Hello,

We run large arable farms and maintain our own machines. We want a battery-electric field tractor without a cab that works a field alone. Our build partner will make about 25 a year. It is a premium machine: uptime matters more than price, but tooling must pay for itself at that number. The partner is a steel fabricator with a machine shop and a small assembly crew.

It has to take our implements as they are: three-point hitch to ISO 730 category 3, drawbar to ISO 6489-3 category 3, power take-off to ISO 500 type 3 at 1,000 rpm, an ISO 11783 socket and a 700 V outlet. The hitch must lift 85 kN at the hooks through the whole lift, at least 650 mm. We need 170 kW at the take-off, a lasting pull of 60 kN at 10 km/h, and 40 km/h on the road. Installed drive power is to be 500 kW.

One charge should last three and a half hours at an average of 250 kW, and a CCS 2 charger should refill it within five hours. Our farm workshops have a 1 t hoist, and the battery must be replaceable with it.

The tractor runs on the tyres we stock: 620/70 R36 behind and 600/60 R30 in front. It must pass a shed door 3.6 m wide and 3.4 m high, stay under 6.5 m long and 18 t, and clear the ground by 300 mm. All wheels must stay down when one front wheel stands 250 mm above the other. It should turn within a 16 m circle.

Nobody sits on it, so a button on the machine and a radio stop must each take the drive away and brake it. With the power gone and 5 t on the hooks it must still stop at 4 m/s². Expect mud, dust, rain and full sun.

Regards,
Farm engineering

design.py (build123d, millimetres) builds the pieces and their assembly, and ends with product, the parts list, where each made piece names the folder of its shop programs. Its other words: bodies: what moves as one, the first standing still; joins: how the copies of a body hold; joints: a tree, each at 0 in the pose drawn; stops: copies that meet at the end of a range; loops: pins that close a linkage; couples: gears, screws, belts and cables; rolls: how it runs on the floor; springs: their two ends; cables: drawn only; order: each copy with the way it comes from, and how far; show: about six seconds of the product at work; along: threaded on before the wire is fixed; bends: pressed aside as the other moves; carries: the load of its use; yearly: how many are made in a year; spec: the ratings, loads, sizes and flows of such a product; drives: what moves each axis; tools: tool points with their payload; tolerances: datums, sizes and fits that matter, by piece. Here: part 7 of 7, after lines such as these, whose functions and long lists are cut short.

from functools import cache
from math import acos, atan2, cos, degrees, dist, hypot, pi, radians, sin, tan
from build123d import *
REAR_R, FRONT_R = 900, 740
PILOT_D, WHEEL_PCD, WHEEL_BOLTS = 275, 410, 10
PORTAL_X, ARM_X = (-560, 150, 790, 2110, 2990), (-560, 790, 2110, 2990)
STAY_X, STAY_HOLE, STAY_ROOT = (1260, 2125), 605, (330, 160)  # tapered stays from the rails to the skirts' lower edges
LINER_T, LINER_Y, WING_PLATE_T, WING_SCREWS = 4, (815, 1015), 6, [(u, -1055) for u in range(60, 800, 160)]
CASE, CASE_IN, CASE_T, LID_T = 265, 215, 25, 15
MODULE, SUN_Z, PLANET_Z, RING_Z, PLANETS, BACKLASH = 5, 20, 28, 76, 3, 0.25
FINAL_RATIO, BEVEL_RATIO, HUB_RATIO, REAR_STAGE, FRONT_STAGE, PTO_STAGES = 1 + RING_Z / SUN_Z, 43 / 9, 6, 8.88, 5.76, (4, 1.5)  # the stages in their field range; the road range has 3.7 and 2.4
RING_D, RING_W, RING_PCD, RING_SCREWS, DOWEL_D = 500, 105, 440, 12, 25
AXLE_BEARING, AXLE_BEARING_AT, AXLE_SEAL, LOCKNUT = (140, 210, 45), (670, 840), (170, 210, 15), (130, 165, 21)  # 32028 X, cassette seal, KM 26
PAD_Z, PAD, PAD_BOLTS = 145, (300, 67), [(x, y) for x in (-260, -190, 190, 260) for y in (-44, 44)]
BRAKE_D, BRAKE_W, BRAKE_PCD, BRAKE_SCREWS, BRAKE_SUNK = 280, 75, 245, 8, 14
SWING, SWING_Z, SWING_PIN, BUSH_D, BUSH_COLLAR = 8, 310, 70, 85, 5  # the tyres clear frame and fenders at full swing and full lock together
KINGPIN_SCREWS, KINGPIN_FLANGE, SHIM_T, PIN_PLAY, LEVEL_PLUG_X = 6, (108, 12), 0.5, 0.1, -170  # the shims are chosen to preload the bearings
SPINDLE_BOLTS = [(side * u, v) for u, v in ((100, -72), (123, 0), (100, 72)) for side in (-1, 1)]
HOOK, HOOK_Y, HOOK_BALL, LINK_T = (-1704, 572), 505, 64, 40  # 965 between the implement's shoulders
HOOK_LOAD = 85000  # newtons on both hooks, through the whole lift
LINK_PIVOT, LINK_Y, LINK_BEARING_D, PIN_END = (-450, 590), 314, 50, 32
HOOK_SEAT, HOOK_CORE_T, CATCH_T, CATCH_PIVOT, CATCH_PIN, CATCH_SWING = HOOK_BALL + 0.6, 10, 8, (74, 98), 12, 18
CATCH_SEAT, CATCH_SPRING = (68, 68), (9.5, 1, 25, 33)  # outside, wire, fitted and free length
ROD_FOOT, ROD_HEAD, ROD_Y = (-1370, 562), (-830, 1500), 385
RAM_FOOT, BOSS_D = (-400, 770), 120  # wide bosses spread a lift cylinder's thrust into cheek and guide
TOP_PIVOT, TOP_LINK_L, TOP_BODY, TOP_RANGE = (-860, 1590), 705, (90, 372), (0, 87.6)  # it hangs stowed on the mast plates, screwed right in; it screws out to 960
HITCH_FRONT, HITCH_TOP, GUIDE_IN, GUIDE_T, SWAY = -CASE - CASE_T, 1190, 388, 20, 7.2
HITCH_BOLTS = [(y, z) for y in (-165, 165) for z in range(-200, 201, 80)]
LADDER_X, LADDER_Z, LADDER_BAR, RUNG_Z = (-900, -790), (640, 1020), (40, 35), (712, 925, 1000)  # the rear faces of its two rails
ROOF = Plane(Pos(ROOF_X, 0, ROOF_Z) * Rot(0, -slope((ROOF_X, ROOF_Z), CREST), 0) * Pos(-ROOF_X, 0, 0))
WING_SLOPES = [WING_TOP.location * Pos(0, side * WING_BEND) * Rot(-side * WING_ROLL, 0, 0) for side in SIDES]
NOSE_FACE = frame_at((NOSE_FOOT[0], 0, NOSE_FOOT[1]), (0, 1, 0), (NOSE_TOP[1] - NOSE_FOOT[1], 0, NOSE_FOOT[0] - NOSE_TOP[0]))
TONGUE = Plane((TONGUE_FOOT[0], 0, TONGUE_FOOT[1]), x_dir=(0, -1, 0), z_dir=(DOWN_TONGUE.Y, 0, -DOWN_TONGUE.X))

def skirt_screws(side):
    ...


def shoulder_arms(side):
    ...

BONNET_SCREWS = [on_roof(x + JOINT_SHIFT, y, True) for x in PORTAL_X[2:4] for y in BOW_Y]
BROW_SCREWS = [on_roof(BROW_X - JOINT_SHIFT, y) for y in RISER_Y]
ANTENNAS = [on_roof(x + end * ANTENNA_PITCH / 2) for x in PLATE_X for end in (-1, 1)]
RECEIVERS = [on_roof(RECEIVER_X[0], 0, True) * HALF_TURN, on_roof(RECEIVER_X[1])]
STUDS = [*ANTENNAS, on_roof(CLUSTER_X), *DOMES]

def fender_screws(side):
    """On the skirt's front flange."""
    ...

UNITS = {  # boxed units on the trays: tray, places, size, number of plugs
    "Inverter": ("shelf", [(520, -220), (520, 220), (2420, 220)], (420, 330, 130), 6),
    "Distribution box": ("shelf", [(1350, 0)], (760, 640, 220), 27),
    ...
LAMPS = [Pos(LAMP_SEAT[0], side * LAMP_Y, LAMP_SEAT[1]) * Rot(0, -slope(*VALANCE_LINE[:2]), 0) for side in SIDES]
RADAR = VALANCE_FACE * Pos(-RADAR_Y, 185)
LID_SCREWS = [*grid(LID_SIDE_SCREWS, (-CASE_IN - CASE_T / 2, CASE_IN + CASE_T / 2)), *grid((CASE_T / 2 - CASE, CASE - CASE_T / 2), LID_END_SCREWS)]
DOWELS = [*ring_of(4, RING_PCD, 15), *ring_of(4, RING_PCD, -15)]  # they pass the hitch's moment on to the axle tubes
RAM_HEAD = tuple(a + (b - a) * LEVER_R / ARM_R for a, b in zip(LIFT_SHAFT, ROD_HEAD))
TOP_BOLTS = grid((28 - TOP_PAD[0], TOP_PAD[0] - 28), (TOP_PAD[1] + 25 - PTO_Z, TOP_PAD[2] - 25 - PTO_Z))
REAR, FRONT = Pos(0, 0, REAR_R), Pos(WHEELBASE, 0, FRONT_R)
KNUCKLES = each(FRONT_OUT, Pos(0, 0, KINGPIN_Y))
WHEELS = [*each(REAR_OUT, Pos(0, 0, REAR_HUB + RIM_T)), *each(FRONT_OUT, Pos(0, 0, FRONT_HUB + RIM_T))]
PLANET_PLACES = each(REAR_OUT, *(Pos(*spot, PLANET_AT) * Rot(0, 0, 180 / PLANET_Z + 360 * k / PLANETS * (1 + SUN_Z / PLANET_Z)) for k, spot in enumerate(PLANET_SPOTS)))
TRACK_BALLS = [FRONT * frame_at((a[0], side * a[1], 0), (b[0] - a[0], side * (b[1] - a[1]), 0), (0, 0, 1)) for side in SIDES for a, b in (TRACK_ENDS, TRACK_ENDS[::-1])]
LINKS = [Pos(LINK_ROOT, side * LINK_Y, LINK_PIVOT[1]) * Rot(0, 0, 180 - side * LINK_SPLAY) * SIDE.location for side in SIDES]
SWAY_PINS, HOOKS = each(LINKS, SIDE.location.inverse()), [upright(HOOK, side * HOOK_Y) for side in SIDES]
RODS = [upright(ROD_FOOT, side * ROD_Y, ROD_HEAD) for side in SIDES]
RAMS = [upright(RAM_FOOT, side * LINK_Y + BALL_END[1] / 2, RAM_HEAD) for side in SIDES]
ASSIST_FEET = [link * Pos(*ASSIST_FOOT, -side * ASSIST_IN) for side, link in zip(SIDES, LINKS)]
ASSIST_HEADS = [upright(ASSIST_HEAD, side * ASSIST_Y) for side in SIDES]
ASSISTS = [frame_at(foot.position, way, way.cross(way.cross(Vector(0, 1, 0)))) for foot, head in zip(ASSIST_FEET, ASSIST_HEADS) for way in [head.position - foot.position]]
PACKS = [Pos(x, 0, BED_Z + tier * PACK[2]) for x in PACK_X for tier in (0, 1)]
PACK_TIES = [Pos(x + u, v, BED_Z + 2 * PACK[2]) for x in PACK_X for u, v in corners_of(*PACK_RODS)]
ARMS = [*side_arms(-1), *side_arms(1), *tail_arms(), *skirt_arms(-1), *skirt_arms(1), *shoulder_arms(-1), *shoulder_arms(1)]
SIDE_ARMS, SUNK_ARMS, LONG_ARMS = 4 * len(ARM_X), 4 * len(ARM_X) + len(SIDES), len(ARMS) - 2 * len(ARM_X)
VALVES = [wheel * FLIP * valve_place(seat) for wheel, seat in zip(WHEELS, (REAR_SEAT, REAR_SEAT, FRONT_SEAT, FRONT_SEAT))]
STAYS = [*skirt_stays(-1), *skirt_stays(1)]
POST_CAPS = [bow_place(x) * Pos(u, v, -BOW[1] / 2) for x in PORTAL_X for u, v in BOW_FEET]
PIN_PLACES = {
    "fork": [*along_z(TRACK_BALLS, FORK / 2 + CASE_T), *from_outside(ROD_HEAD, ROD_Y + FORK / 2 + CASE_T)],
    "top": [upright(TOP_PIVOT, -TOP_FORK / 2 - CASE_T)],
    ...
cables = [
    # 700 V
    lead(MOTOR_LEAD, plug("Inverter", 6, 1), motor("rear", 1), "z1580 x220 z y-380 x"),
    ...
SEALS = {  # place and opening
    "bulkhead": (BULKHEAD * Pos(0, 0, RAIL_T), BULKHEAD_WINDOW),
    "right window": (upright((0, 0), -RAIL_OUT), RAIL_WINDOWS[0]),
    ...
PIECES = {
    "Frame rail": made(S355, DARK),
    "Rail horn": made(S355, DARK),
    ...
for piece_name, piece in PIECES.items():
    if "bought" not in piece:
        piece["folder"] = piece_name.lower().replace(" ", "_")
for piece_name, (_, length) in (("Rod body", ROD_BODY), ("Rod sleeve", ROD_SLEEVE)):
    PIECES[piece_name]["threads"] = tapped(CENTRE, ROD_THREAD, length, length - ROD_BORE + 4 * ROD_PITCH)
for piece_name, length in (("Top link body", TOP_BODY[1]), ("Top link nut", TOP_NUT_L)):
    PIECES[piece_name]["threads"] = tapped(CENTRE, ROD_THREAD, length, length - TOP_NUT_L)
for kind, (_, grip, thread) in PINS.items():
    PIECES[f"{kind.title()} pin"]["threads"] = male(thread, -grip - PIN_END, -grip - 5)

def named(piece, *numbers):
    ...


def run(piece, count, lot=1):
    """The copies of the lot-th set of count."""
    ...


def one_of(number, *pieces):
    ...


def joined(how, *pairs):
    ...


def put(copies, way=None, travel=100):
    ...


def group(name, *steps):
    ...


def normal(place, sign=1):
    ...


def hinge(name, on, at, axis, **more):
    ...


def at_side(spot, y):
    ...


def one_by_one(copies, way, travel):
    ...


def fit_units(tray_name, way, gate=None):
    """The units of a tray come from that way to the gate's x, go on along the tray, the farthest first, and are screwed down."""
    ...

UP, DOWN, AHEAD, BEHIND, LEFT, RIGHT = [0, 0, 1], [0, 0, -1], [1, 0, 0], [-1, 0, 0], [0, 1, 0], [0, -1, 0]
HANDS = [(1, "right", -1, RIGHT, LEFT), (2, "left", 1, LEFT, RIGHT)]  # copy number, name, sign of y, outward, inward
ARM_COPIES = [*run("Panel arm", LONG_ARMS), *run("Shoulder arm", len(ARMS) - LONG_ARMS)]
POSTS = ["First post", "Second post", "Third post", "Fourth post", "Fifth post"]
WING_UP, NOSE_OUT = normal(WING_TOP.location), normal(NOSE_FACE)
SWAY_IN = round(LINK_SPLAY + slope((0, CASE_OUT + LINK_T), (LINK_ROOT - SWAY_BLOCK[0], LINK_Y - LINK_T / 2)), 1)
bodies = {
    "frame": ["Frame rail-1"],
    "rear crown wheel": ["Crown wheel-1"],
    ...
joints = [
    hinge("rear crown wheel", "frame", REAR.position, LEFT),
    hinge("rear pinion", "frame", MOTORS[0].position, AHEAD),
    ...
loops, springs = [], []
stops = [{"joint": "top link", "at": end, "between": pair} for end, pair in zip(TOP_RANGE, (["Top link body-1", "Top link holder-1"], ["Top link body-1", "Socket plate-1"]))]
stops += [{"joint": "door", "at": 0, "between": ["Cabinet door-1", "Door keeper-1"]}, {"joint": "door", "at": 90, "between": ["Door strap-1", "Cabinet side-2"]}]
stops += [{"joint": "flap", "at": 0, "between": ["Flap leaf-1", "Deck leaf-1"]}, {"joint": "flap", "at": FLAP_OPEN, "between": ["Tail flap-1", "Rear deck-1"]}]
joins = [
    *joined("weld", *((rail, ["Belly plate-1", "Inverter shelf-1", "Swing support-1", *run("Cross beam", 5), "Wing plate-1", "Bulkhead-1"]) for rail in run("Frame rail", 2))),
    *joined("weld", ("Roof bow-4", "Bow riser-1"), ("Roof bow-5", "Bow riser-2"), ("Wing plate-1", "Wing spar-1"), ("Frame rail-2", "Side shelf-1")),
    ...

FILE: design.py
for n, hand, side, outward, inward in HANDS:
    wheel, sun, knuckle, front_wheel, catch = (f"{hand} {what}" for what in ("rear wheel", "sun", "knuckle", "front wheel", "catch"))
    planets, saddles, cheeks, cover = run("Planet gear", PLANETS, n), named("Axle saddle", n, 5 - n), one_of(n, "Hook cheek", "Hook counter cheek"), hand.title()
    bodies |= {
        wheel: [*one_of(n, "Hub stub", "Wheel flange", "Hub cap", "Half shaft", "Carrier spacer", "Planet carrier", "Axle locknut", "Rear outer dish", "Wheel disc", "Rear inner dish", "Rear tyre"),
                *run("Axle cone", 2, n), *run("Planet pin", PLANETS, n), *run("Needle bearing", PLANETS, n), *run("Rear wheel bolt", WHEEL_BOLTS, n), *one_of(n, "Tyre valve", "Valve nut")],
        sun: one_of(n, "Sun shaft", "Side gear", "Brake discs"),
        **{f"{hand} planet {k}": [gear] for k, gear in enumerate(planets, 1)},
        knuckle: [*one_of(n, "Knuckle plate", "Hub spindle"), *run("Knuckle lug", 2, n), *run("Steering arm", 2, n), *run("Kingpin", 2, n), *run("Kingpin shim", 2, n), *run("Kingpin screw", 2 * KINGPIN_SCREWS, n),
                  *run("Kingpin cone", 2, n), *run("Spindle dowel", 2, n), *run("Spindle screw", len(SPINDLE_BOLTS), n), *one_of(2 * n, "Fork pin", "Pin nut")],
        front_wheel: [*one_of(n, "Front hub", "Front outer dish", "Front inner dish", "Front tyre"), *run("Wheel bolt", WHEEL_BOLTS, n), *one_of(n + 2, "Tyre valve", "Valve nut")],
        f"{hand} hub sun": [f"Hub sun shaft-{n}"],
        f"{hand} drive shaft": [f"Drive shaft-{n}", f"Side gear-{n + 2}"],
        f"{hand} track rod": [f"Track rod-{n}", *run("Ball end", 2, n), *run("End ball", 2, n)],
        f"{hand} link lift": [f"Link swivel-{n}"],
        f"{hand} link sway": [*one_of(n, "Lower link", "Link crank", "Link hook", "Link bearing", "Sway pin", "Catch pin", "Catch spring"), *run("Link jaw", 2, n), *cheeks, f"Pin nut-{n + 13}",
                              *run("Assist lug", 2, n), *one_of(n, "Assist ball", "Assist pin"), f"Clevis nut-{n + 2}"],
        catch: [f"Hook catch-{n}"],
        f"{hand} rod swing": [f"End ball-{n + 4}"],
        f"{hand} lift rod": [f"Ball end-{n + 4}", *one_of(n, "Rod body", "Rod screw", "Rod sleeve", "Rod eye", "Link ball", "Clevis pin", "Clevis nut", "Jam nut", "Left jam nut"),
                             *run("Clevis cheek", 2, n), *run("Rod grip", 2, n)],
        f"{hand} lift barrel": [f"Lift barrel-{n}"],
        f"{hand} lift piston": [f"Lift piston-{n}"],
        f"{hand} assist swing": [f"Anchor ball-{n}"],
        f"{hand} assist piston": [f"Assist piston-{n}"],
        f"{hand} assist barrel": [f"Assist barrel-{n}"],
    }
    kingpin, pivot, head = KNUCKLES[n - 1].position, at_side(LINK_PIVOT, side * LINK_Y), at_side(ROD_HEAD, side * ROD_Y)
    joints += [
        hinge(wheel, "frame", (0, side * AXLE_BEARING_AT[1], REAR_R), LEFT),
        hinge(sun, "frame", (0, side * CASE_IN, REAR_R), LEFT),
        *(hinge(f"{hand} planet {k + 1}", wheel, PLANET_PLACES[PLANETS * (n - 1) + k].position, LEFT) for k in range(PLANETS)),
        hinge(knuckle, "axle swing", kingpin, UP),
        hinge(front_wheel, knuckle, WHEELS[n + 1].position, LEFT),
        hinge(f"{hand} hub sun", knuckle, kingpin, LEFT),
        hinge(f"{hand} drive shaft", "axle swing", FRONT.position, LEFT),
        hinge(f"{hand} track rod", "steering", TRACK_BALLS[2 * n - 2].position, UP),
        hinge(f"{hand} link lift", "frame", pivot, LEFT),
        hinge(f"{hand} link sway", f"{hand} link lift", SWAY_PINS[n - 1].position, [0, 0, -side], range=[-SWAY_IN, SWAY], holds_by="load"),
        hinge(catch, f"{hand} link sway", (HOOKS[n - 1] * Pos(*CATCH_PIVOT)).position, RIGHT, range=[0, CATCH_SWING]),
        hinge(f"{hand} rod swing", "lift", head, LEFT),
        hinge(f"{hand} lift rod", f"{hand} rod swing", head, list(Plane(RODS[0]).y_dir)),
        hinge(f"{hand} lift barrel", "frame", at_side(RAM_FOOT, side * LINK_Y), LEFT),
        {"name": f"{hand} lift piston", "type": "slide", "on": f"{hand} lift barrel", "moves": f"{hand} lift piston", "at": at_side(RAM_HEAD, side * LINK_Y), "axis": Plane(RAMS[0]).x_dir},
        hinge(f"{hand} assist swing", "frame", ASSIST_HEADS[n - 1].position, LEFT),
        hinge(f"{hand} assist piston", f"{hand} assist swing", ASSIST_HEADS[n - 1].position, list(Plane(ASSISTS[n - 1]).y_dir)),
        {"name": f"{hand} assist barrel", "type": "slide", "on": f"{hand} assist piston", "moves": f"{hand} assist barrel", "at": ASSIST_FEET[n - 1].position, "axis": Plane(ASSISTS[n - 1]).x_dir},
    ]
    loops += [
        {"between": [f"{hand} track rod", knuckle], "at": TRACK_BALLS[2 * n - 1].position, "axis": UP},
        {"between": [f"{hand} lift rod", f"{hand} link sway"], "type": "ball", "at": at_side(ROD_FOOT, side * ROD_Y), "axis": LEFT},
        {"between": [f"{hand} lift piston", "lift"], "at": at_side(RAM_HEAD, side * LINK_Y), "axis": LEFT},
        {"between": [f"{hand} assist barrel", f"{hand} link sway"], "type": "ball", "at": ASSIST_FEET[n - 1].position, "axis": LEFT},
    ]
    stops += [
        {"joint": "axle swing", "at": side * SWING, "between": one_of(n, "Beam arm", "Swing stop")},
        {"joint": f"{hand} link sway", "at": SWAY, "between": one_of(n, "Lower link", "Link guide")},
        {"joint": f"{hand} link sway", "at": -SWAY_IN, "between": one_of(n, "Lower link", "Sway block")},
        *({"joint": catch, "at": end, "between": one_of(n, "Hook catch", "Link hook")} for end in (0, CATCH_SWING)),
    ]
    seat = HOOKS[n - 1] * Pos(*CATCH_SEAT)
    springs.append({"copy": f"Catch spring-{n}", "from": [catch, seat.position], "to": [f"{hand} link sway", (seat * Pos(CATCH_SPRING[2], 0)).position]})
    joins += joined(
        "weld",
        (f"Frame rail-{n}", [*one_of(n, "Bearer", "Rail foot", "Lift doubler", "Buffer pad", "Inner liner", "Front liner"), *run("Skirt stay", len(STAY_X), n)]),
        (f"Rail horn-{n}", [*one_of(n, "Frame rail", "Bearer"), "Swing support-2", "Wing plate-1"]),
        (f"Swing web-{n}", run("Swing support", 2)), one_of(n, "Buffer pad", "Swing stop"), one_of(n, "Arch liner", "Inner liner"), (f"Front liner-{n}", "Cross beam-5"),
        *((f"{post}-{n}", [f"Cross beam-{k}", f"Post cap-{2 * k + n - 2}"]) for k, post in enumerate(POSTS, 1)),
        ("Nose deck-1", one_of(n, "Bearer", "Nose post")), ("Brow bar-1", f"Nose post-{n}"), (f"Arch liner-{n}", run("Cross beam", 2)),
        (f"Cabinet side-{n}", ["Frame rail-1", "Cabinet wrap-1"]),
        (f"First post-{n}", f"Tail stay-{n}"), (f"{cover} wing-1", [f"{cover} fender-1", f"{cover} fender ledge-1", f"Wing lip-{n}"]), (f"{cover} fender-1", f"{cover} fender ledge-1"),
        (f"Case side-{n}", ["Case front-1", "Case back-1", "Case floor-1"]),
        (f"Axle tube-{n}", [*one_of(n, "Tube flange", "Bearing housing"), *saddles]), (f"Axle pad-{n}", saddles),
        one_of(n, "Wheel flange", "Hub stub"),
        (f"Beam side-{n}", ["Beam rear cheek-1", "Beam front cheek-1", *run("Beam deck", 2), f"Beam arm-{n}"]), (f"Beam arm-{n}", run("Kingpin ear", 2, n)),
        *((gusset, one_of(n, "Beam side", "Beam arm")) for gusset in run("Beam gusset", 4, n)), (f"Beam end plate-{n}", [f"Beam arm-{n}", *run("Kingpin ear", 2, n)]),
        (f"Knuckle plate-{n}", [*run("Knuckle lug", 2, n), *run("Steering arm", 2, n)]), (f"Track rod-{n}", run("Ball end", 2, n)),
        (f"Hitch cheek-{n}", ["Hitch back plate-1", "Hitch top plate-1", "Drawbar plate-1", "Drawbar bridge-1", *one_of(n, "Pivot boss", "Anchor pin", "Ladder rail", "Ladder post")]),
        *((rung, one_of(n, "Ladder rail", "Ladder post")) for rung in run("Ladder rung", len(RUNG_Z), n)), (f"Link jaw-{2 * n - 1}", run("Assist lug", 2, n)),
        (f"Link guide-{n}", ["Hitch back plate-1", f"Pivot boss-{n + 2}"]), (f"Mast plate-{n}", "Hitch top plate-1"),
        (f"Lower link-{n}", [*run("Link jaw", 2, n), f"Link crank-{n}"]), (f"Link hook-{n}", cheeks), (f"Link crank-{n}", [f"Link hook-{n}", *cheeks]),
        (f"Wheel disc-{n}", one_of(n, "Rear outer dish", "Rear inner dish")), one_of(n, "Front outer dish", "Front inner dish"),
        (f"Rod body-{n}", f"Ball end-{n + 4}"), (f"Rod sleeve-{n}", [*run("Clevis cheek", 2, n), *run("Rod grip", 2, n), f"Rod eye-{n}"]),
    )
    joins += joined(
        "press",
        (f"Planet carrier-{n}", run("Planet pin", PLANETS, n)), (f"Bearing housing-{n}", [*run("Axle cup", 2, n), f"Axle seal-{n}"]), (f"Case side-{n}", run("Ring dowel", len(DOWELS), n)),
        (f"Hub stub-{n}", [*run("Axle cone", 2, n), f"Hub cap-{n}"]), (f"Knuckle plate-{n}", run("Spindle dowel", 2, n)),
        *zip(run("Kingpin ear", 2, n), run("Kingpin cup", 2, n)), (f"Lower link-{n}", f"Link bearing-{n}"), (f"Catch pin-{n}", cheeks), (f"Beam side-{n}", f"Shaft seal-{n}"),
        (f"Rear tyre-{n}", f"Rear outer dish-{n}"), (f"Front tyre-{n}", f"Front outer dish-{n}"),
    )
    joins += joined("glue", (f"{cover} side panel-1", one_of(n, "Trim strip", "Vent mesh")), one_of(n, "Vent mesh", "Vent bar"), (f"Deck rim-{n}", f"{cover} shoulder-1"),
                    (f"{cover} wing-1", f"{cover} wing cap-1"), one_of(n, "Panel wall", "Groove floor"), ("Tail panel-1", f"Tail ledge-{n}"))


def geared(follows, drive, ratio, *between):
    return {"follows": follows, "drive": drive, "ratio": ratio, "between": between, "unit": True}


couples = [
    {"follows": "right sun", "drive": "right rear wheel", "ratio": FINAL_RATIO, "between": ["Sun shaft-1", "Planet gear-1"], "planet": True},
    geared("right hub sun", "right front wheel", HUB_RATIO, "Hub sun shaft-1", "Front hub-1"),
    geared("right drive shaft", "right hub sun", 1, "Drive shaft-1", "Hub sun shaft-1"),
]
for n, axle, shaft, stage in ((1, "rear", "right sun", REAR_STAGE), (2, "front", "right drive shaft", FRONT_STAGE)):
    couples += [
        geared(f"{axle} crown wheel", shaft, 1, f"Crown wheel-{n}", f"Side gear-{2 * n - 1}"),
        geared(f"{axle} pinion", f"{axle} crown wheel", BEVEL_RATIO, *one_of(n, "Bevel pinion", "Crown wheel")),
        geared(f"{axle} rotor", f"{axle} pinion", stage, *one_of(1, f"{axle.title()} rotor", f"{axle.title()} stage carrier")),
    ]

couples += [
    geared("left sun", "rear crown wheel", 1, "Side gear-2", "Crown wheel-1"),
    {"follows": "left rear wheel", "drive": "left sun", "ratio": 1 / FINAL_RATIO, "between": ["Planet gear-4", "Sun shaft-2"], "planet": True},
    geared("left drive shaft", "front crown wheel", 1, "Side gear-4", "Crown wheel-2"),
    geared("left hub sun", "left drive shaft", 1, "Hub sun shaft-2", "Drive shaft-2"),
    geared("left front wheel", "left hub sun", 1 / HUB_RATIO, "Front hub-2", "Hub sun shaft-2"),
    *({"follows": f"{hand} planet {k}", "drive": f"{hand} rear wheel", "ratio": -RING_Z / PLANET_Z, "between": [gear, f"Ring gear-{n}"], "planet": True}
      for n, hand, *_ in HANDS for k, gear in enumerate(run("Planet gear", PLANETS, n), 1)),
    geared("take-off wheel", "power take-off", 1, "PTO wheel-1", "PTO shaft-1"),  # with the clutch engaged
    geared("take-off idler", "take-off wheel", -PTO_STAGES[1], "PTO idler-1", "PTO wheel-1"),
    geared("take-off rotor", "take-off idler", -PTO_STAGES[0], "PTO rotor-1", "PTO idler-1"),
]


def frame_steps():
    arms = [put(copy, list(Plane(arm).x_dir), 20) for copy, arm in zip(ARM_COPIES + run("Skirt stay", len(STAYS)), ARMS + STAYS)]
    return [
        put("Frame rail-1"), put("Rail horn-1", AHEAD), put(["Belly plate-1", "Inverter shelf-1", "Bulkhead-1", *run("Swing support", 2)], LEFT), put("Frame rail-2", LEFT), put("Rail horn-2", LEFT),
        put([*run("Rail foot", 2), *run("Buffer pad", 2)], DOWN), put(run("Swing web", 2), UP, 350), put(run("Swing stop", 2), DOWN), put("Lift doubler-1", RIGHT), put("Lift doubler-2", LEFT),
        *(put(one_of(n, "Inner liner", "Front liner"), out, 700) for n, _, _, out, _ in HANDS),
        put("Wing plate-1", AHEAD, 400), put("Wing spar-1", WING_UP), put(run("Cross beam", 5), UP),
        put("Arch liner-1", RIGHT, 400), put("Arch liner-2", LEFT, 400),
        put("Valance-1", BEHIND, 200), put(run("Socket cheek", 2), BEHIND), put("Socket plate-1", BEHIND), put("Socket lid-1", BEHIND),
        put(run("Cabinet side", 2), RIGHT), put("Cabinet wrap-1", RIGHT, 500), put([*run("Hinge lug", 2), "Cabinet closer-1"], AHEAD), put("Door keeper-1", RIGHT), put("Side shelf-1", LEFT),
        put(run("Bearer", 2), UP), put("Nose deck-1", UP), put("Air duct-1", UP), put(run("Nose post", 2), UP), put("Brow bar-1", UP),
        put(one_of(1, *POSTS), RIGHT), put(one_of(2, *POSTS), LEFT), put(run("Post cap", len(POST_CAPS)), UP), put(run("Tail stay", 2), BEHIND), *arms,
    ]


def final_drive_steps(n, hand, _, out, inward):
    return [
        group(f"{hand} hub", put(f"Hub stub-{n}"), put(f"Wheel flange-{n}", out), put(f"Hub cap-{n}", out)),
        group(f"{hand} axle tube", put(f"Axle tube-{n}"), put(f"Tube flange-{n}", inward), put(f"Bearing housing-{n}", out),
              put(f"Axle saddle-{n}", AHEAD, 200), put(f"Axle saddle-{5 - n}", BEHIND, 200), put(f"Axle pad-{n}", UP, 150),
              put(one_of(2 * n, "Axle cup", "Axle cone"), out), put(f"Axle seal-{n}", out), put(f"@{hand} hub", out, 300), put(one_of(2 * n - 1, "Axle cup", "Axle cone"), inward, 420),
              put(f"Axle locknut-{n}", inward, 400), put(f"Half shaft-{n}", inward, 650), put(f"Carrier spacer-{n}", inward, 400)),
        group(f"{hand} planet set", put(f"Planet carrier-{n}"), put(run("Planet gear", PLANETS, n), inward), put(run("Needle bearing", PLANETS, n), inward), put(run("Planet pin", PLANETS, n), inward, 120)),
        put(f"Sun shaft-{n}", out, 260), put(run("Ring dowel", len(DOWELS), n), out), put(f"Ring gear-{n}", out, 160), put(f"@{hand} planet set", out, 160),
        put(f"@{hand} axle tube", out, 120), *one_by_one(run("Ring screw", RING_SCREWS, n), out, 320),
    ]


def axle_drive_steps(n, axle, way):
    return [
        put([*one_of(n, "Differential carrier", "Bevel pinion", "Crown wheel"), *run("Side gear", 2, n)], way, 450), put(run("Carrier screw", 4, n), way, 60),
        put(one_of(1, f"{axle} stator", f"{axle} rotor", f"{axle} stage carrier"), way), *one_by_one(run("Motor screw", 4, n), way, 60),
    ]


def rear_axle_steps():
    brakes = [step for n, _, side, _, inward in HANDS for step in (
        {"put": one_of(n, "Brake housing", "Brake discs"), "path": [[0, -side * 20, 0], [0, 0, 450]]}, put(run("Brake screw", BRAKE_SCREWS, n), inward))]
    return [
        put("Case side-1"), put("Case front-1", LEFT), put("Case back-1", LEFT), put("Case floor-1", DOWN), put("Case side-2", LEFT),
        *brakes, *axle_drive_steps(1, "Rear", AHEAD), *(step for hand in HANDS for step in final_drive_steps(*hand)),
        put("Lid gasket-1", UP), put("Case lid-1", UP), put(run("Lid screw", len(LID_SCREWS)), UP), put("Oil plug-1", DOWN), put(run("Line gland", 2), UP), put("Dipstick-1", UP, 400),
    ]


def ball_end(k):
    return one_of(k, "Ball end", "End ball")


def knuckle_steps(n, hand, _, out, inward):
    upper, lower = 2 * n - 1, 2 * n
    return [
        group(f"{hand} knuckle", put(f"Knuckle plate-{n}"), put([*run("Knuckle lug", 2, n), *run("Steering arm", 2, n)], inward), put(run("Spindle dowel", 2, n), out)),
        put(one_of(upper, "Kingpin cup", "Kingpin cone"), UP), put(one_of(lower, "Kingpin cup", "Kingpin cone"), DOWN), put(f"@{hand} knuckle", out, 200),
        *(put(lot, way) for k, way in ((upper, UP), (lower, DOWN)) for lot in (*one_of(k, "Kingpin shim", "Kingpin"), run("Kingpin screw", KINGPIN_SCREWS, k))),
        put(one_of(n, "Hub spindle", "Front hub", "Hub sun shaft", "Drive shaft"), out, 1150), *one_by_one(run("Spindle screw", len(SPINDLE_BOLTS), n), inward, 60),
        group(f"{hand} track rod", put(f"Track rod-{n}"), put(ball_end(upper), inward), put(ball_end(lower), out)),
        put(f"@{hand} track rod", AHEAD, 150), put(run("Fork pin", 2, n), UP, 140), put(run("Pin nut", 2, n), DOWN, 50),
    ]


def front_axle_steps():
    return [
        put("Beam rear cheek-1"), put(run("Beam side", 2), AHEAD), put(run("Beam deck", 2), AHEAD, 420), put("Beam front cheek-1", AHEAD),
        put("Beam arm-1", RIGHT), put("Beam arm-2", LEFT), put("Beam end plate-1", RIGHT), put("Beam end plate-2", LEFT), put(named("Kingpin ear", 1, 3), UP), put(named("Kingpin ear", 2, 4), DOWN),
        put(named("Beam gusset", 1, 2, 5, 6), UP, 120), put(named("Beam gusset", 3, 4, 7, 8), DOWN, 120),
        put("Pivot bush-1", BEHIND), put("Pivot bush-2", AHEAD), put("Oil plug-2", DOWN), put(["Breather plug-1", *run("Grease nipple", 2), "Swing sensor-1"], UP), put(run("Fitting screw", 2, 4), UP),
        *({"put": [f"Shaft seal-{n}"], "path": [[0, -side * 100, 0], [-400, 0, 0]]} for n, _, side, *_ in HANDS), *axle_drive_steps(2, "Front", BEHIND),
        put("Level plug-1", RIGHT), put("Level plug-2", LEFT),
        put(["Steering barrel-1", "Steering rod-1"], AHEAD), put(run("Rack screw", 4), AHEAD), *(step for hand in HANDS for step in knuckle_steps(*hand)),
    ]


def hitch_bracket_steps():
    return [
        put("Hitch back plate-1"), put(run("Hitch cheek", 2), BEHIND),
        *(step for n, hand, _, out, inward in HANDS for step in (
            put(one_of(n, "Ladder rail", "Ladder post", "Pivot boss", "Anchor pin"), out), put(run("Ladder rung", len(RUNG_Z), n), out), put(f"Sway block-{n}", out), put(run("Block screw", 2, n), out),
            group(f"{hand} guide", put(f"Link guide-{n}"), put(f"Pivot boss-{n + 2}", inward)), put(f"@{hand} guide", out))),
        put("Hitch top plate-1", UP), put(run("Mast plate", 2), UP), put("Drawbar plate-1", BEHIND), put("Drawbar bridge-1", DOWN),
        put("Drawbar-1", BEHIND, 1450), put("Drawbar pin-1", DOWN, 160), put("Pin nut-16", UP, 40), put("Top link holder-1", BEHIND), put(run("Holder screw", 2), UP),
    ]


def linkage_steps(n, hand, _, out, inward):
    rod = Plane(RODS[n - 1])
    up, down = list(rod.x_dir), list(-rod.x_dir)
    return [
        put(one_of(n, "Lift barrel", "Lift piston"), BEHIND, 120), put([f"Pivot pin-{n + 2}", f"Lever pin-{n}"], out, 240), *one_by_one(named("Pin nut", n + 9, n + 11), inward, 40),
        group(f"{hand} link", put(f"Lower link-{n}"), put(f"Link jaw-{2 * n - 1}", UP), put(f"Link jaw-{2 * n}", DOWN), put(run("Assist lug", 2, n), UP),
              put(f"Link crank-{n}", BEHIND), put(f"Link hook-{n}", BEHIND),
              put(f"Hook cheek-{n}", LEFT), put(f"Hook counter cheek-{n}", RIGHT), put(one_of(n, "Link bearing", "Link ball"), normal(LINKS[n - 1])),
              *({"put": [copy], "path": [[-30, 0, 0], [0, 0, 130]]} for copy in one_of(n, "Catch spring", "Hook catch")), put(f"Catch pin-{n}", out)),
        group(f"{hand} rod head", put(f"Rod body-{n}"), put(ball_end(n + 4), up)),
        group(f"{hand} rod screw", put(f"Rod screw-{n}"), put(f"Jam nut-{n}", down, 120), put(f"Left jam nut-{n}", up, 120)),
        group(f"{hand} lift rod", put(f"Rod sleeve-{n}"), put(run("Clevis cheek", 2, n), down), put([f"Rod grip-{2 * n - 1}", f"Rod eye-{n}"], list(rod.y_dir)), put(f"Rod grip-{2 * n}", list(-rod.y_dir)),
              put(f"@{hand} rod screw", up), put(f"@{hand} rod head", up)),
        put(f"@{hand} lift rod", down, 300), put(f"Fork pin-{n + 4}", out, 140), put(f"Pin nut-{n + 4}", inward, 40),
        group(f"{hand} link on its swivel", put(f"@{hand} link"), put(f"Link swivel-{n}", AHEAD), put(f"Sway pin-{n}", UP, 190), put(f"Pin nut-{n + 13}", DOWN, 40)),
        put(one_of(n, "Assist barrel", "Assist piston", "Assist ball", "Anchor ball"), out, 90), put(f"Clevis nut-{n + 4}", out, 40),
        put(f"@{hand} link on its swivel", DOWN, 300), put([f"Pivot pin-{n}", f"Clevis pin-{n}"], out, 240), *one_by_one([f"Pin nut-{n + 7}", f"Clevis nut-{n}"], inward, 40),
        put(f"Assist pin-{n}", normal(PIN_PLACES["assist"][n - 1]), 170), put(f"Clevis nut-{n + 2}", normal(PIN_PLACES["assist"][n - 1], -1), 40),
    ]


def lift_shaft_steps():
    return [
        group("lift shaft", put("Lift tube-1"), *(put(copy, out, 220) for n, _, _, out, _ in HANDS for copy in (f"Ram lever-{n}", f"Lift arm-{n}", f"Lift arm-{n + 2}")),
              put("Pivot bush-3", RIGHT), put("Pivot bush-4", LEFT), put("Grease nipple-3", DOWN)),
        put("@lift shaft", [-0.3, 0, -1], 800), put("Lift pin-1", RIGHT, 1000), put("Pin keeper-2", RIGHT), put(run("Keeper screw", 4, 2), RIGHT),
    ]


def hitch_steps():
    return [
        group("hitch bracket", *hitch_bracket_steps()), put("@hitch bracket", [-0.1, 0, -1], 500), put(run("Hitch bolt", len(HITCH_BOLTS)), BEHIND),
        *(step for hand in HANDS for step in linkage_steps(*hand)),
        group("take-off", put(one_of(1, "PTO gearbox", "PTO shaft", "PTO wheel", "PTO idler", "PTO stator", "PTO rotor")), put(run("Motor screw", 4, 3), AHEAD), put(["Oil pump-1", "Pump rotor-1"], AHEAD), put(run("Pump screw", 2), AHEAD)),
        put("@take-off", BEHIND, 800), put(named("Gearbox bolt", 1, 3, 5), RIGHT, 60), put(named("Gearbox bolt", 2, 4, 6), LEFT, 60),
        group("top link bracket", put("Top link plate-1"), put(run("Top link ear", 2), BEHIND)), put("@top link bracket", BEHIND), put(run("Bracket bolt", len(TOP_BOLTS)), BEHIND),
        group("top link end", put("Top link screw-1"), put(one_of(2, "Top ball end", "Top ball"), DOWN), put("Jam nut-3", UP, 220)),
        group("top link head", put("Top link left screw-1"), put(one_of(1, "Top ball end", "Top ball"), UP)),
        group("top link", put("Top link body-1"), put("Top link nut-1", UP), put("@top link head", UP, 200), put("@top link end", DOWN, 200)),
        {**put("@top link", [-1, 0, -0.3], 200), "turn": {"at": at_side(TOP_PIVOT, 0), "axis": LEFT, "angle": 20}}, put("Top pin-1", RIGHT, 140), put("Pin nut-7", LEFT, 40),
    ]


def electric_steps():
    packs = one_by_one(run("Battery pack", len(PACKS)), UP, 800)
    bows = [group(f"raised bow {k}", put(f"Roof bow-{k + 3}"), put(f"Bow riser-{k}", UP)) for k in (1, 2)]
    return [
        *(put(f"{name.capitalize()} seal-1", normal(place), 20) for name, (place, _) in SEALS.items()),
        *fit_units("belly", [0, 0, -600], 0), *fit_units("shelf", [0, 0, 1500], UNITS["Distribution box"][1][0][0]), *fit_units("nose", [0, 0, 1000]), *fit_units("cabinet", [0, -500, 0]),
        *fit_units("side", [0, 700, 0]), put(run("Accumulator", 2), LEFT), put(run("Accumulator screw", 4), LEFT, 130),
        put("Earth stud-1", UP, 20), put("Earth stud-2", RIGHT),
        put(run("Board spacer", 4), RIGHT), put("Stop board-1", RIGHT), put(run("Board screw", 4), RIGHT), put("Hood gasket-1", RIGHT), put("Board hood-1", RIGHT), put(run("Hood washer", 2), RIGHT), put(run("Hood screw", 2), RIGHT),
        put("Cord grip-1", RIGHT), put(run("Grip screw", 2), RIGHT),
        *packs, put(run("Pack bolt", len(PACK_TIES)), UP, 900),
        *bows, put([*run("Roof bow", 3), "@raised bow 1", "@raised bow 2"], UP), put(run("Bow screw", len(POST_CAPS)), normal(POST_CAPS[0])),
        put(["Power socket-1", "Bus socket-1", "Rear scanner-1"], BEHIND), put(run("Fitting screw", 6), BEHIND, 14),
        put("Rear radar-1", normal(RADAR)), put(run("Sensor screw", 2, 5), normal(RADAR, -1), 20),
        *(put(one_of(n, "Tail lamp", "Tail lens"), BEHIND) for n in (1, 2)), put(run("Lamp screw", 4), normal(LAMPS[0], -1), 20),
    ]


def arm_screws(first, count):
    return [put(f"Panel screw-{k}", normal(ARMS[k - 1]), 20) for k in range(first, first + count)]


def flank_steps(n, hand, side, out, _):
    cover, arms, wing, flange = hand.title(), len(ARM_X), WING_SLOPES[n - 1], Plane(fender_screws(side)[0]).z_dir
    return [
        put(f"{cover} side panel-1", out, 200), *arm_screws(2 * arms * (n - 1) + 1, 2 * arms), put(one_of(n, "Vent mesh", "Trim strip"), out), put(f"Vent bar-{n}", out),
        group(f"{hand} fender", put(f"{cover} fender-1"), put(f"{cover} fender ledge-1", UP), put(f"{cover} wing-1", normal(wing)), put(f"Wing lip-{n}", normal(wing, -1)),
              put([f"{cover} wing cap-1", *one_of(n, "Headlamp", "Headlamp lens")], normal(wing)), put(run("Headlamp screw", 2, n), normal(wing, -1), 30)),
        group(f"{hand} skirt", put(f"{cover} skirt-1"), put(f"@{hand} fender", AHEAD), put(run("Fender screw", 2, n), list(flange), 30),
              *({"put": run(piece, 2, n), "path": [flange * -20, [0, -side * 300, 0]]} for piece in ("Fender washer", "Fender nut"))),
        put(f"@{hand} skirt", out, 600), *(put(copy, normal(place), 20) for copy, place in zip(run("Flange screw", len(skirt_screws(side)), n), skirt_screws(side))),
        put(run("Wing screw", len(WING_SCREWS), n), WING_UP, 20),
        group(f"{hand} shoulder", put(f"{cover} shoulder-1"), put(f"Deck rim-{n}", [0, -side, 0])), put(f"@{hand} shoulder", UP),
        *({"put": [copy], "path": [Plane(arm).z_dir * 20, [100, 0, 0], [0, -side * 125, 0], [0, 0, 500]]} for copy, arm in zip(run("Shoulder screw", arms, n), shoulder_arms(side))),
    ]


def door_steps():
    return [
        group("door", put("Cabinet door-1"), put(["Light bar-1", "Light bar lens-1"], RIGHT), put(one_of(1, "Stop button", "Lock body", "Lock spindle"), RIGHT), put([*run("Sensor screw", 2, 4), *run("Panel nut", 2)], LEFT),
              put("Lock cam-1", LEFT), put("Cam screw-1", LEFT), put(run("Door strap", 2), LEFT), put(run("Door screw", 4), RIGHT)),
        {"put": ["@door"], "path": [[0, 0, 20], [0, -100, 0]]}, *({"put": [copy], "path": [[0, 0, 32], [0, 70, 0], [0, 0, -1000]]} for copy in run("Hinge screw", 2)),
    ]


def cover_steps():
    aerials = [*run("Rod antenna", len(ANTENNAS)), "Antenna cluster-1", *run("Camera dome", 2)]
    return [
        group("tail", put("Tail panel-1"), put(run("Tail ledge", 2), AHEAD)),
        put("@tail", BEHIND, 200), *arm_screws(SIDE_ARMS + 1, 2), put(named("Panel screw", SUNK_ARMS + 1, SUNK_ARMS + 2), list(TONGUE.z_dir)),
        *(step for hand in HANDS for step in flank_steps(*hand)),
        group("nose", put("Nose panel-1"), put(["Front lidar-1", *run("Stereo camera", 2)], NOSE_OUT), put(run("Sensor screw", 6), normal(NOSE_FACE, -1))),
        put("@nose", NOSE_OUT, 200), put(run("Nose screw", 4), NOSE_OUT),
        group("rear deck", put("Rear deck-1"), put("Flap seal-1", [-1, 0, 1]), put(["Deck leaf-1", "Flap leaf-1"], UP), put("Tail flap-1", [-1, 0, 1]),
              put("Receiver-1", UP), put(run("Receiver screw", 2), normal(RECEIVERS[0], -1))),
        group("bonnet", put("Bonnet-1"), put("Panel wall-1", DOWN), put("Panel wall-2", DOWN), put(run("Groove floor", 2), DOWN),
              put([*run("Antenna plate", 3), "Receiver-2"], UP), put(run("Receiver screw", 2, 2), normal(RECEIVERS[1], -1)),
              *(put(copy, normal(place)) for copy, place in zip(aerials, STUDS)), *(put(f"Antenna nut-{k}", normal(place, -1)) for k, place in enumerate(STUDS, 1))),
        put(run("Deck pad", 2), list(ROOF.z_dir)), put("@rear deck", list(ROOF.z_dir), 500), put("@bonnet", list(ROOF.z_dir)), *(put(f"Roof screw-{k}", normal(place), 20) for k, place in enumerate(BONNET_SCREWS + BROW_SCREWS, 1)),
    ]


def wheel_steps(axle, lot, n, hand, _, out, inward):
    name, valve = f"{hand} {axle.lower()} wheel", VALVES[lot + n - 1]
    disc, bolt = ([put(f"Wheel disc-{n}", out)], "Rear wheel bolt") if axle == "Rear" else ([], "Wheel bolt")
    return [
        group(name, put(f"{axle} inner dish-{n}"), *disc, put(f"{axle} outer dish-{n}", out),
              put(f"Tyre valve-{lot + n}", normal(valve, -1), 60), put(f"Valve nut-{lot + n}", normal(valve), 60), put(f"{axle} tyre-{n}", out, 700)),
        put(f"@{name}", out, 500), put(run(bolt, WHEEL_BOLTS, n), out),
    ]


order = [
    *frame_steps(), put(run("Swing buffer", 2), DOWN), *electric_steps(), *lift_shaft_steps(),
    group("rear axle", *rear_axle_steps()), put("@rear axle", DOWN, 900),
    *({"put": [copy], "path": [[0, 0, 60], [350 if x > 0 else -350, 0, 0], [0, 0, -1000]]}
      for copy, (x, _) in sorted(zip(run("Axle bolt", 2 * len(PAD_BOLTS)), 2 * PAD_BOLTS), key=lambda bolt: abs(bolt[1][0]))),
    group("front axle", *front_axle_steps()), put("@front axle", DOWN, 800), put("Swing pin-1", AHEAD, 520), put("Pin keeper-1", AHEAD), put(run("Keeper screw", 4), AHEAD),
    *hitch_steps(), *door_steps(), *cover_steps(),
    *(step for axle, lot in (("Rear", 0), ("Front", 2)) for hand in HANDS for step in wheel_steps(axle, lot, *hand)),
]

product = {
    "name": "Electric autonomous tractor",
    "yearly": 25,
    "pieces": PIECES,
    "bodies": bodies,
    "joins": joins,
    "joints": joints,
    "loops": loops,
    "stops": stops,
    "couples": couples,
    "springs": springs,
    "bends": [*(one_of(n, "Swing buffer", "Beam arm") for n in (1, 2)), ["Top link holder-1", "Top link body-1"], ["Flap seal-1", "Tail flap-1"]],
    "rolls": {"along": AHEAD, "wheels": [[f"{hand} {axle.lower()} wheel", f"{axle} tyre-{n}"] for axle in ("Rear", "Front") for n, hand, *_ in HANDS]},
    # In the field range (17 km/h) an axle gets its motor's torque times 203.6 (rear) or 165.1 (front), at 95%: a lasting pull of 83 kN. The inverters cap the peak where the tyres slip.
    # The road range divides the torque by 2.4 and runs 40 km/h. The brakes give 53 kN at each axle's tyres, 5 m/s2 with the implement. Steering 160 bar rated, lift 185; both 200 peak.
    "drives": [
        {"joint": "right rear wheel", "by": ["Rear stator-1", "Rear rotor-1"], "rated": 45200, "peak": 56000, "speed": 295, "brake": True},
        {"joint": "right front wheel", "by": ["Front stator-1", "Front rotor-1"], "rated": 24600, "peak": 30000, "speed": 358, "brake": True},
        {"joint": "steering", "by": ["Steering barrel-1", "Steering rod-1"], "rated": 51000, "peak": 64000, "speed": 80},
        {"joint": "lift", "by": ["Lift barrel-1", "Lift piston-1"], "rated": 62000, "peak": 67000, "speed": 17, "brake": True},
        {"joint": "power take-off", "by": ["PTO stator-1", "PTO rotor-1"], "rated": 1850, "peak": 2400, "speed": 6000, "brake": True},
    ],
    "tools": [{"on": f"Link hook-{n}", "at": at_side(HOOK, side * HOOK_Y), "payload_kg": round(HOOK_LOAD / 9.81 / 2)} for n, _, side, *_ in HANDS],
    "carries": [{"on": [*run("Link hook", 2), *run("Hook cheek", 2), *run("Hook counter cheek", 2)], "newtons": HOOK_LOAD}],
    "tolerances": {"together": [["Case side", "Ring gear"], ["Tube flange", "Ring gear"]]},  # the dowels' holes are reamed through all three, bolted up
    "cables": cables,
    "order": order,
    "show": [
        {"move": {"lift": 36}, "seconds": 1},
        {"move": {"steering": 145}, "seconds": 0.7},
        {"move": {"steering": -145}, "seconds": 1},
        {"move": {"steering": 0, "lift": -20}, "seconds": 1.2},
        {"move": {"roll": 2400, "power take-off": 1800}, "seconds": 2.5, "steady": True},
        {"move": {"lift": 0}, "seconds": 0.6},
    ],
    "spec": {
        "grams": 16_000_000,
        "volts": 700,
        "watts": 500_000,
        "hot": {"Heater-1": 70},
        "work": [{"drive": "lift", "by": "fluid", "out": "right link lift", "travel": 36, "newtons": HOOK_LOAD * (LINK_PIVOT[0] - HOOK[0]), "rated": 67_000_000}],
        "loads": [{"on": "Drawbar-1", "newtons": 102000, "way": BEHIND}],  # both axles at their peak
    },
}
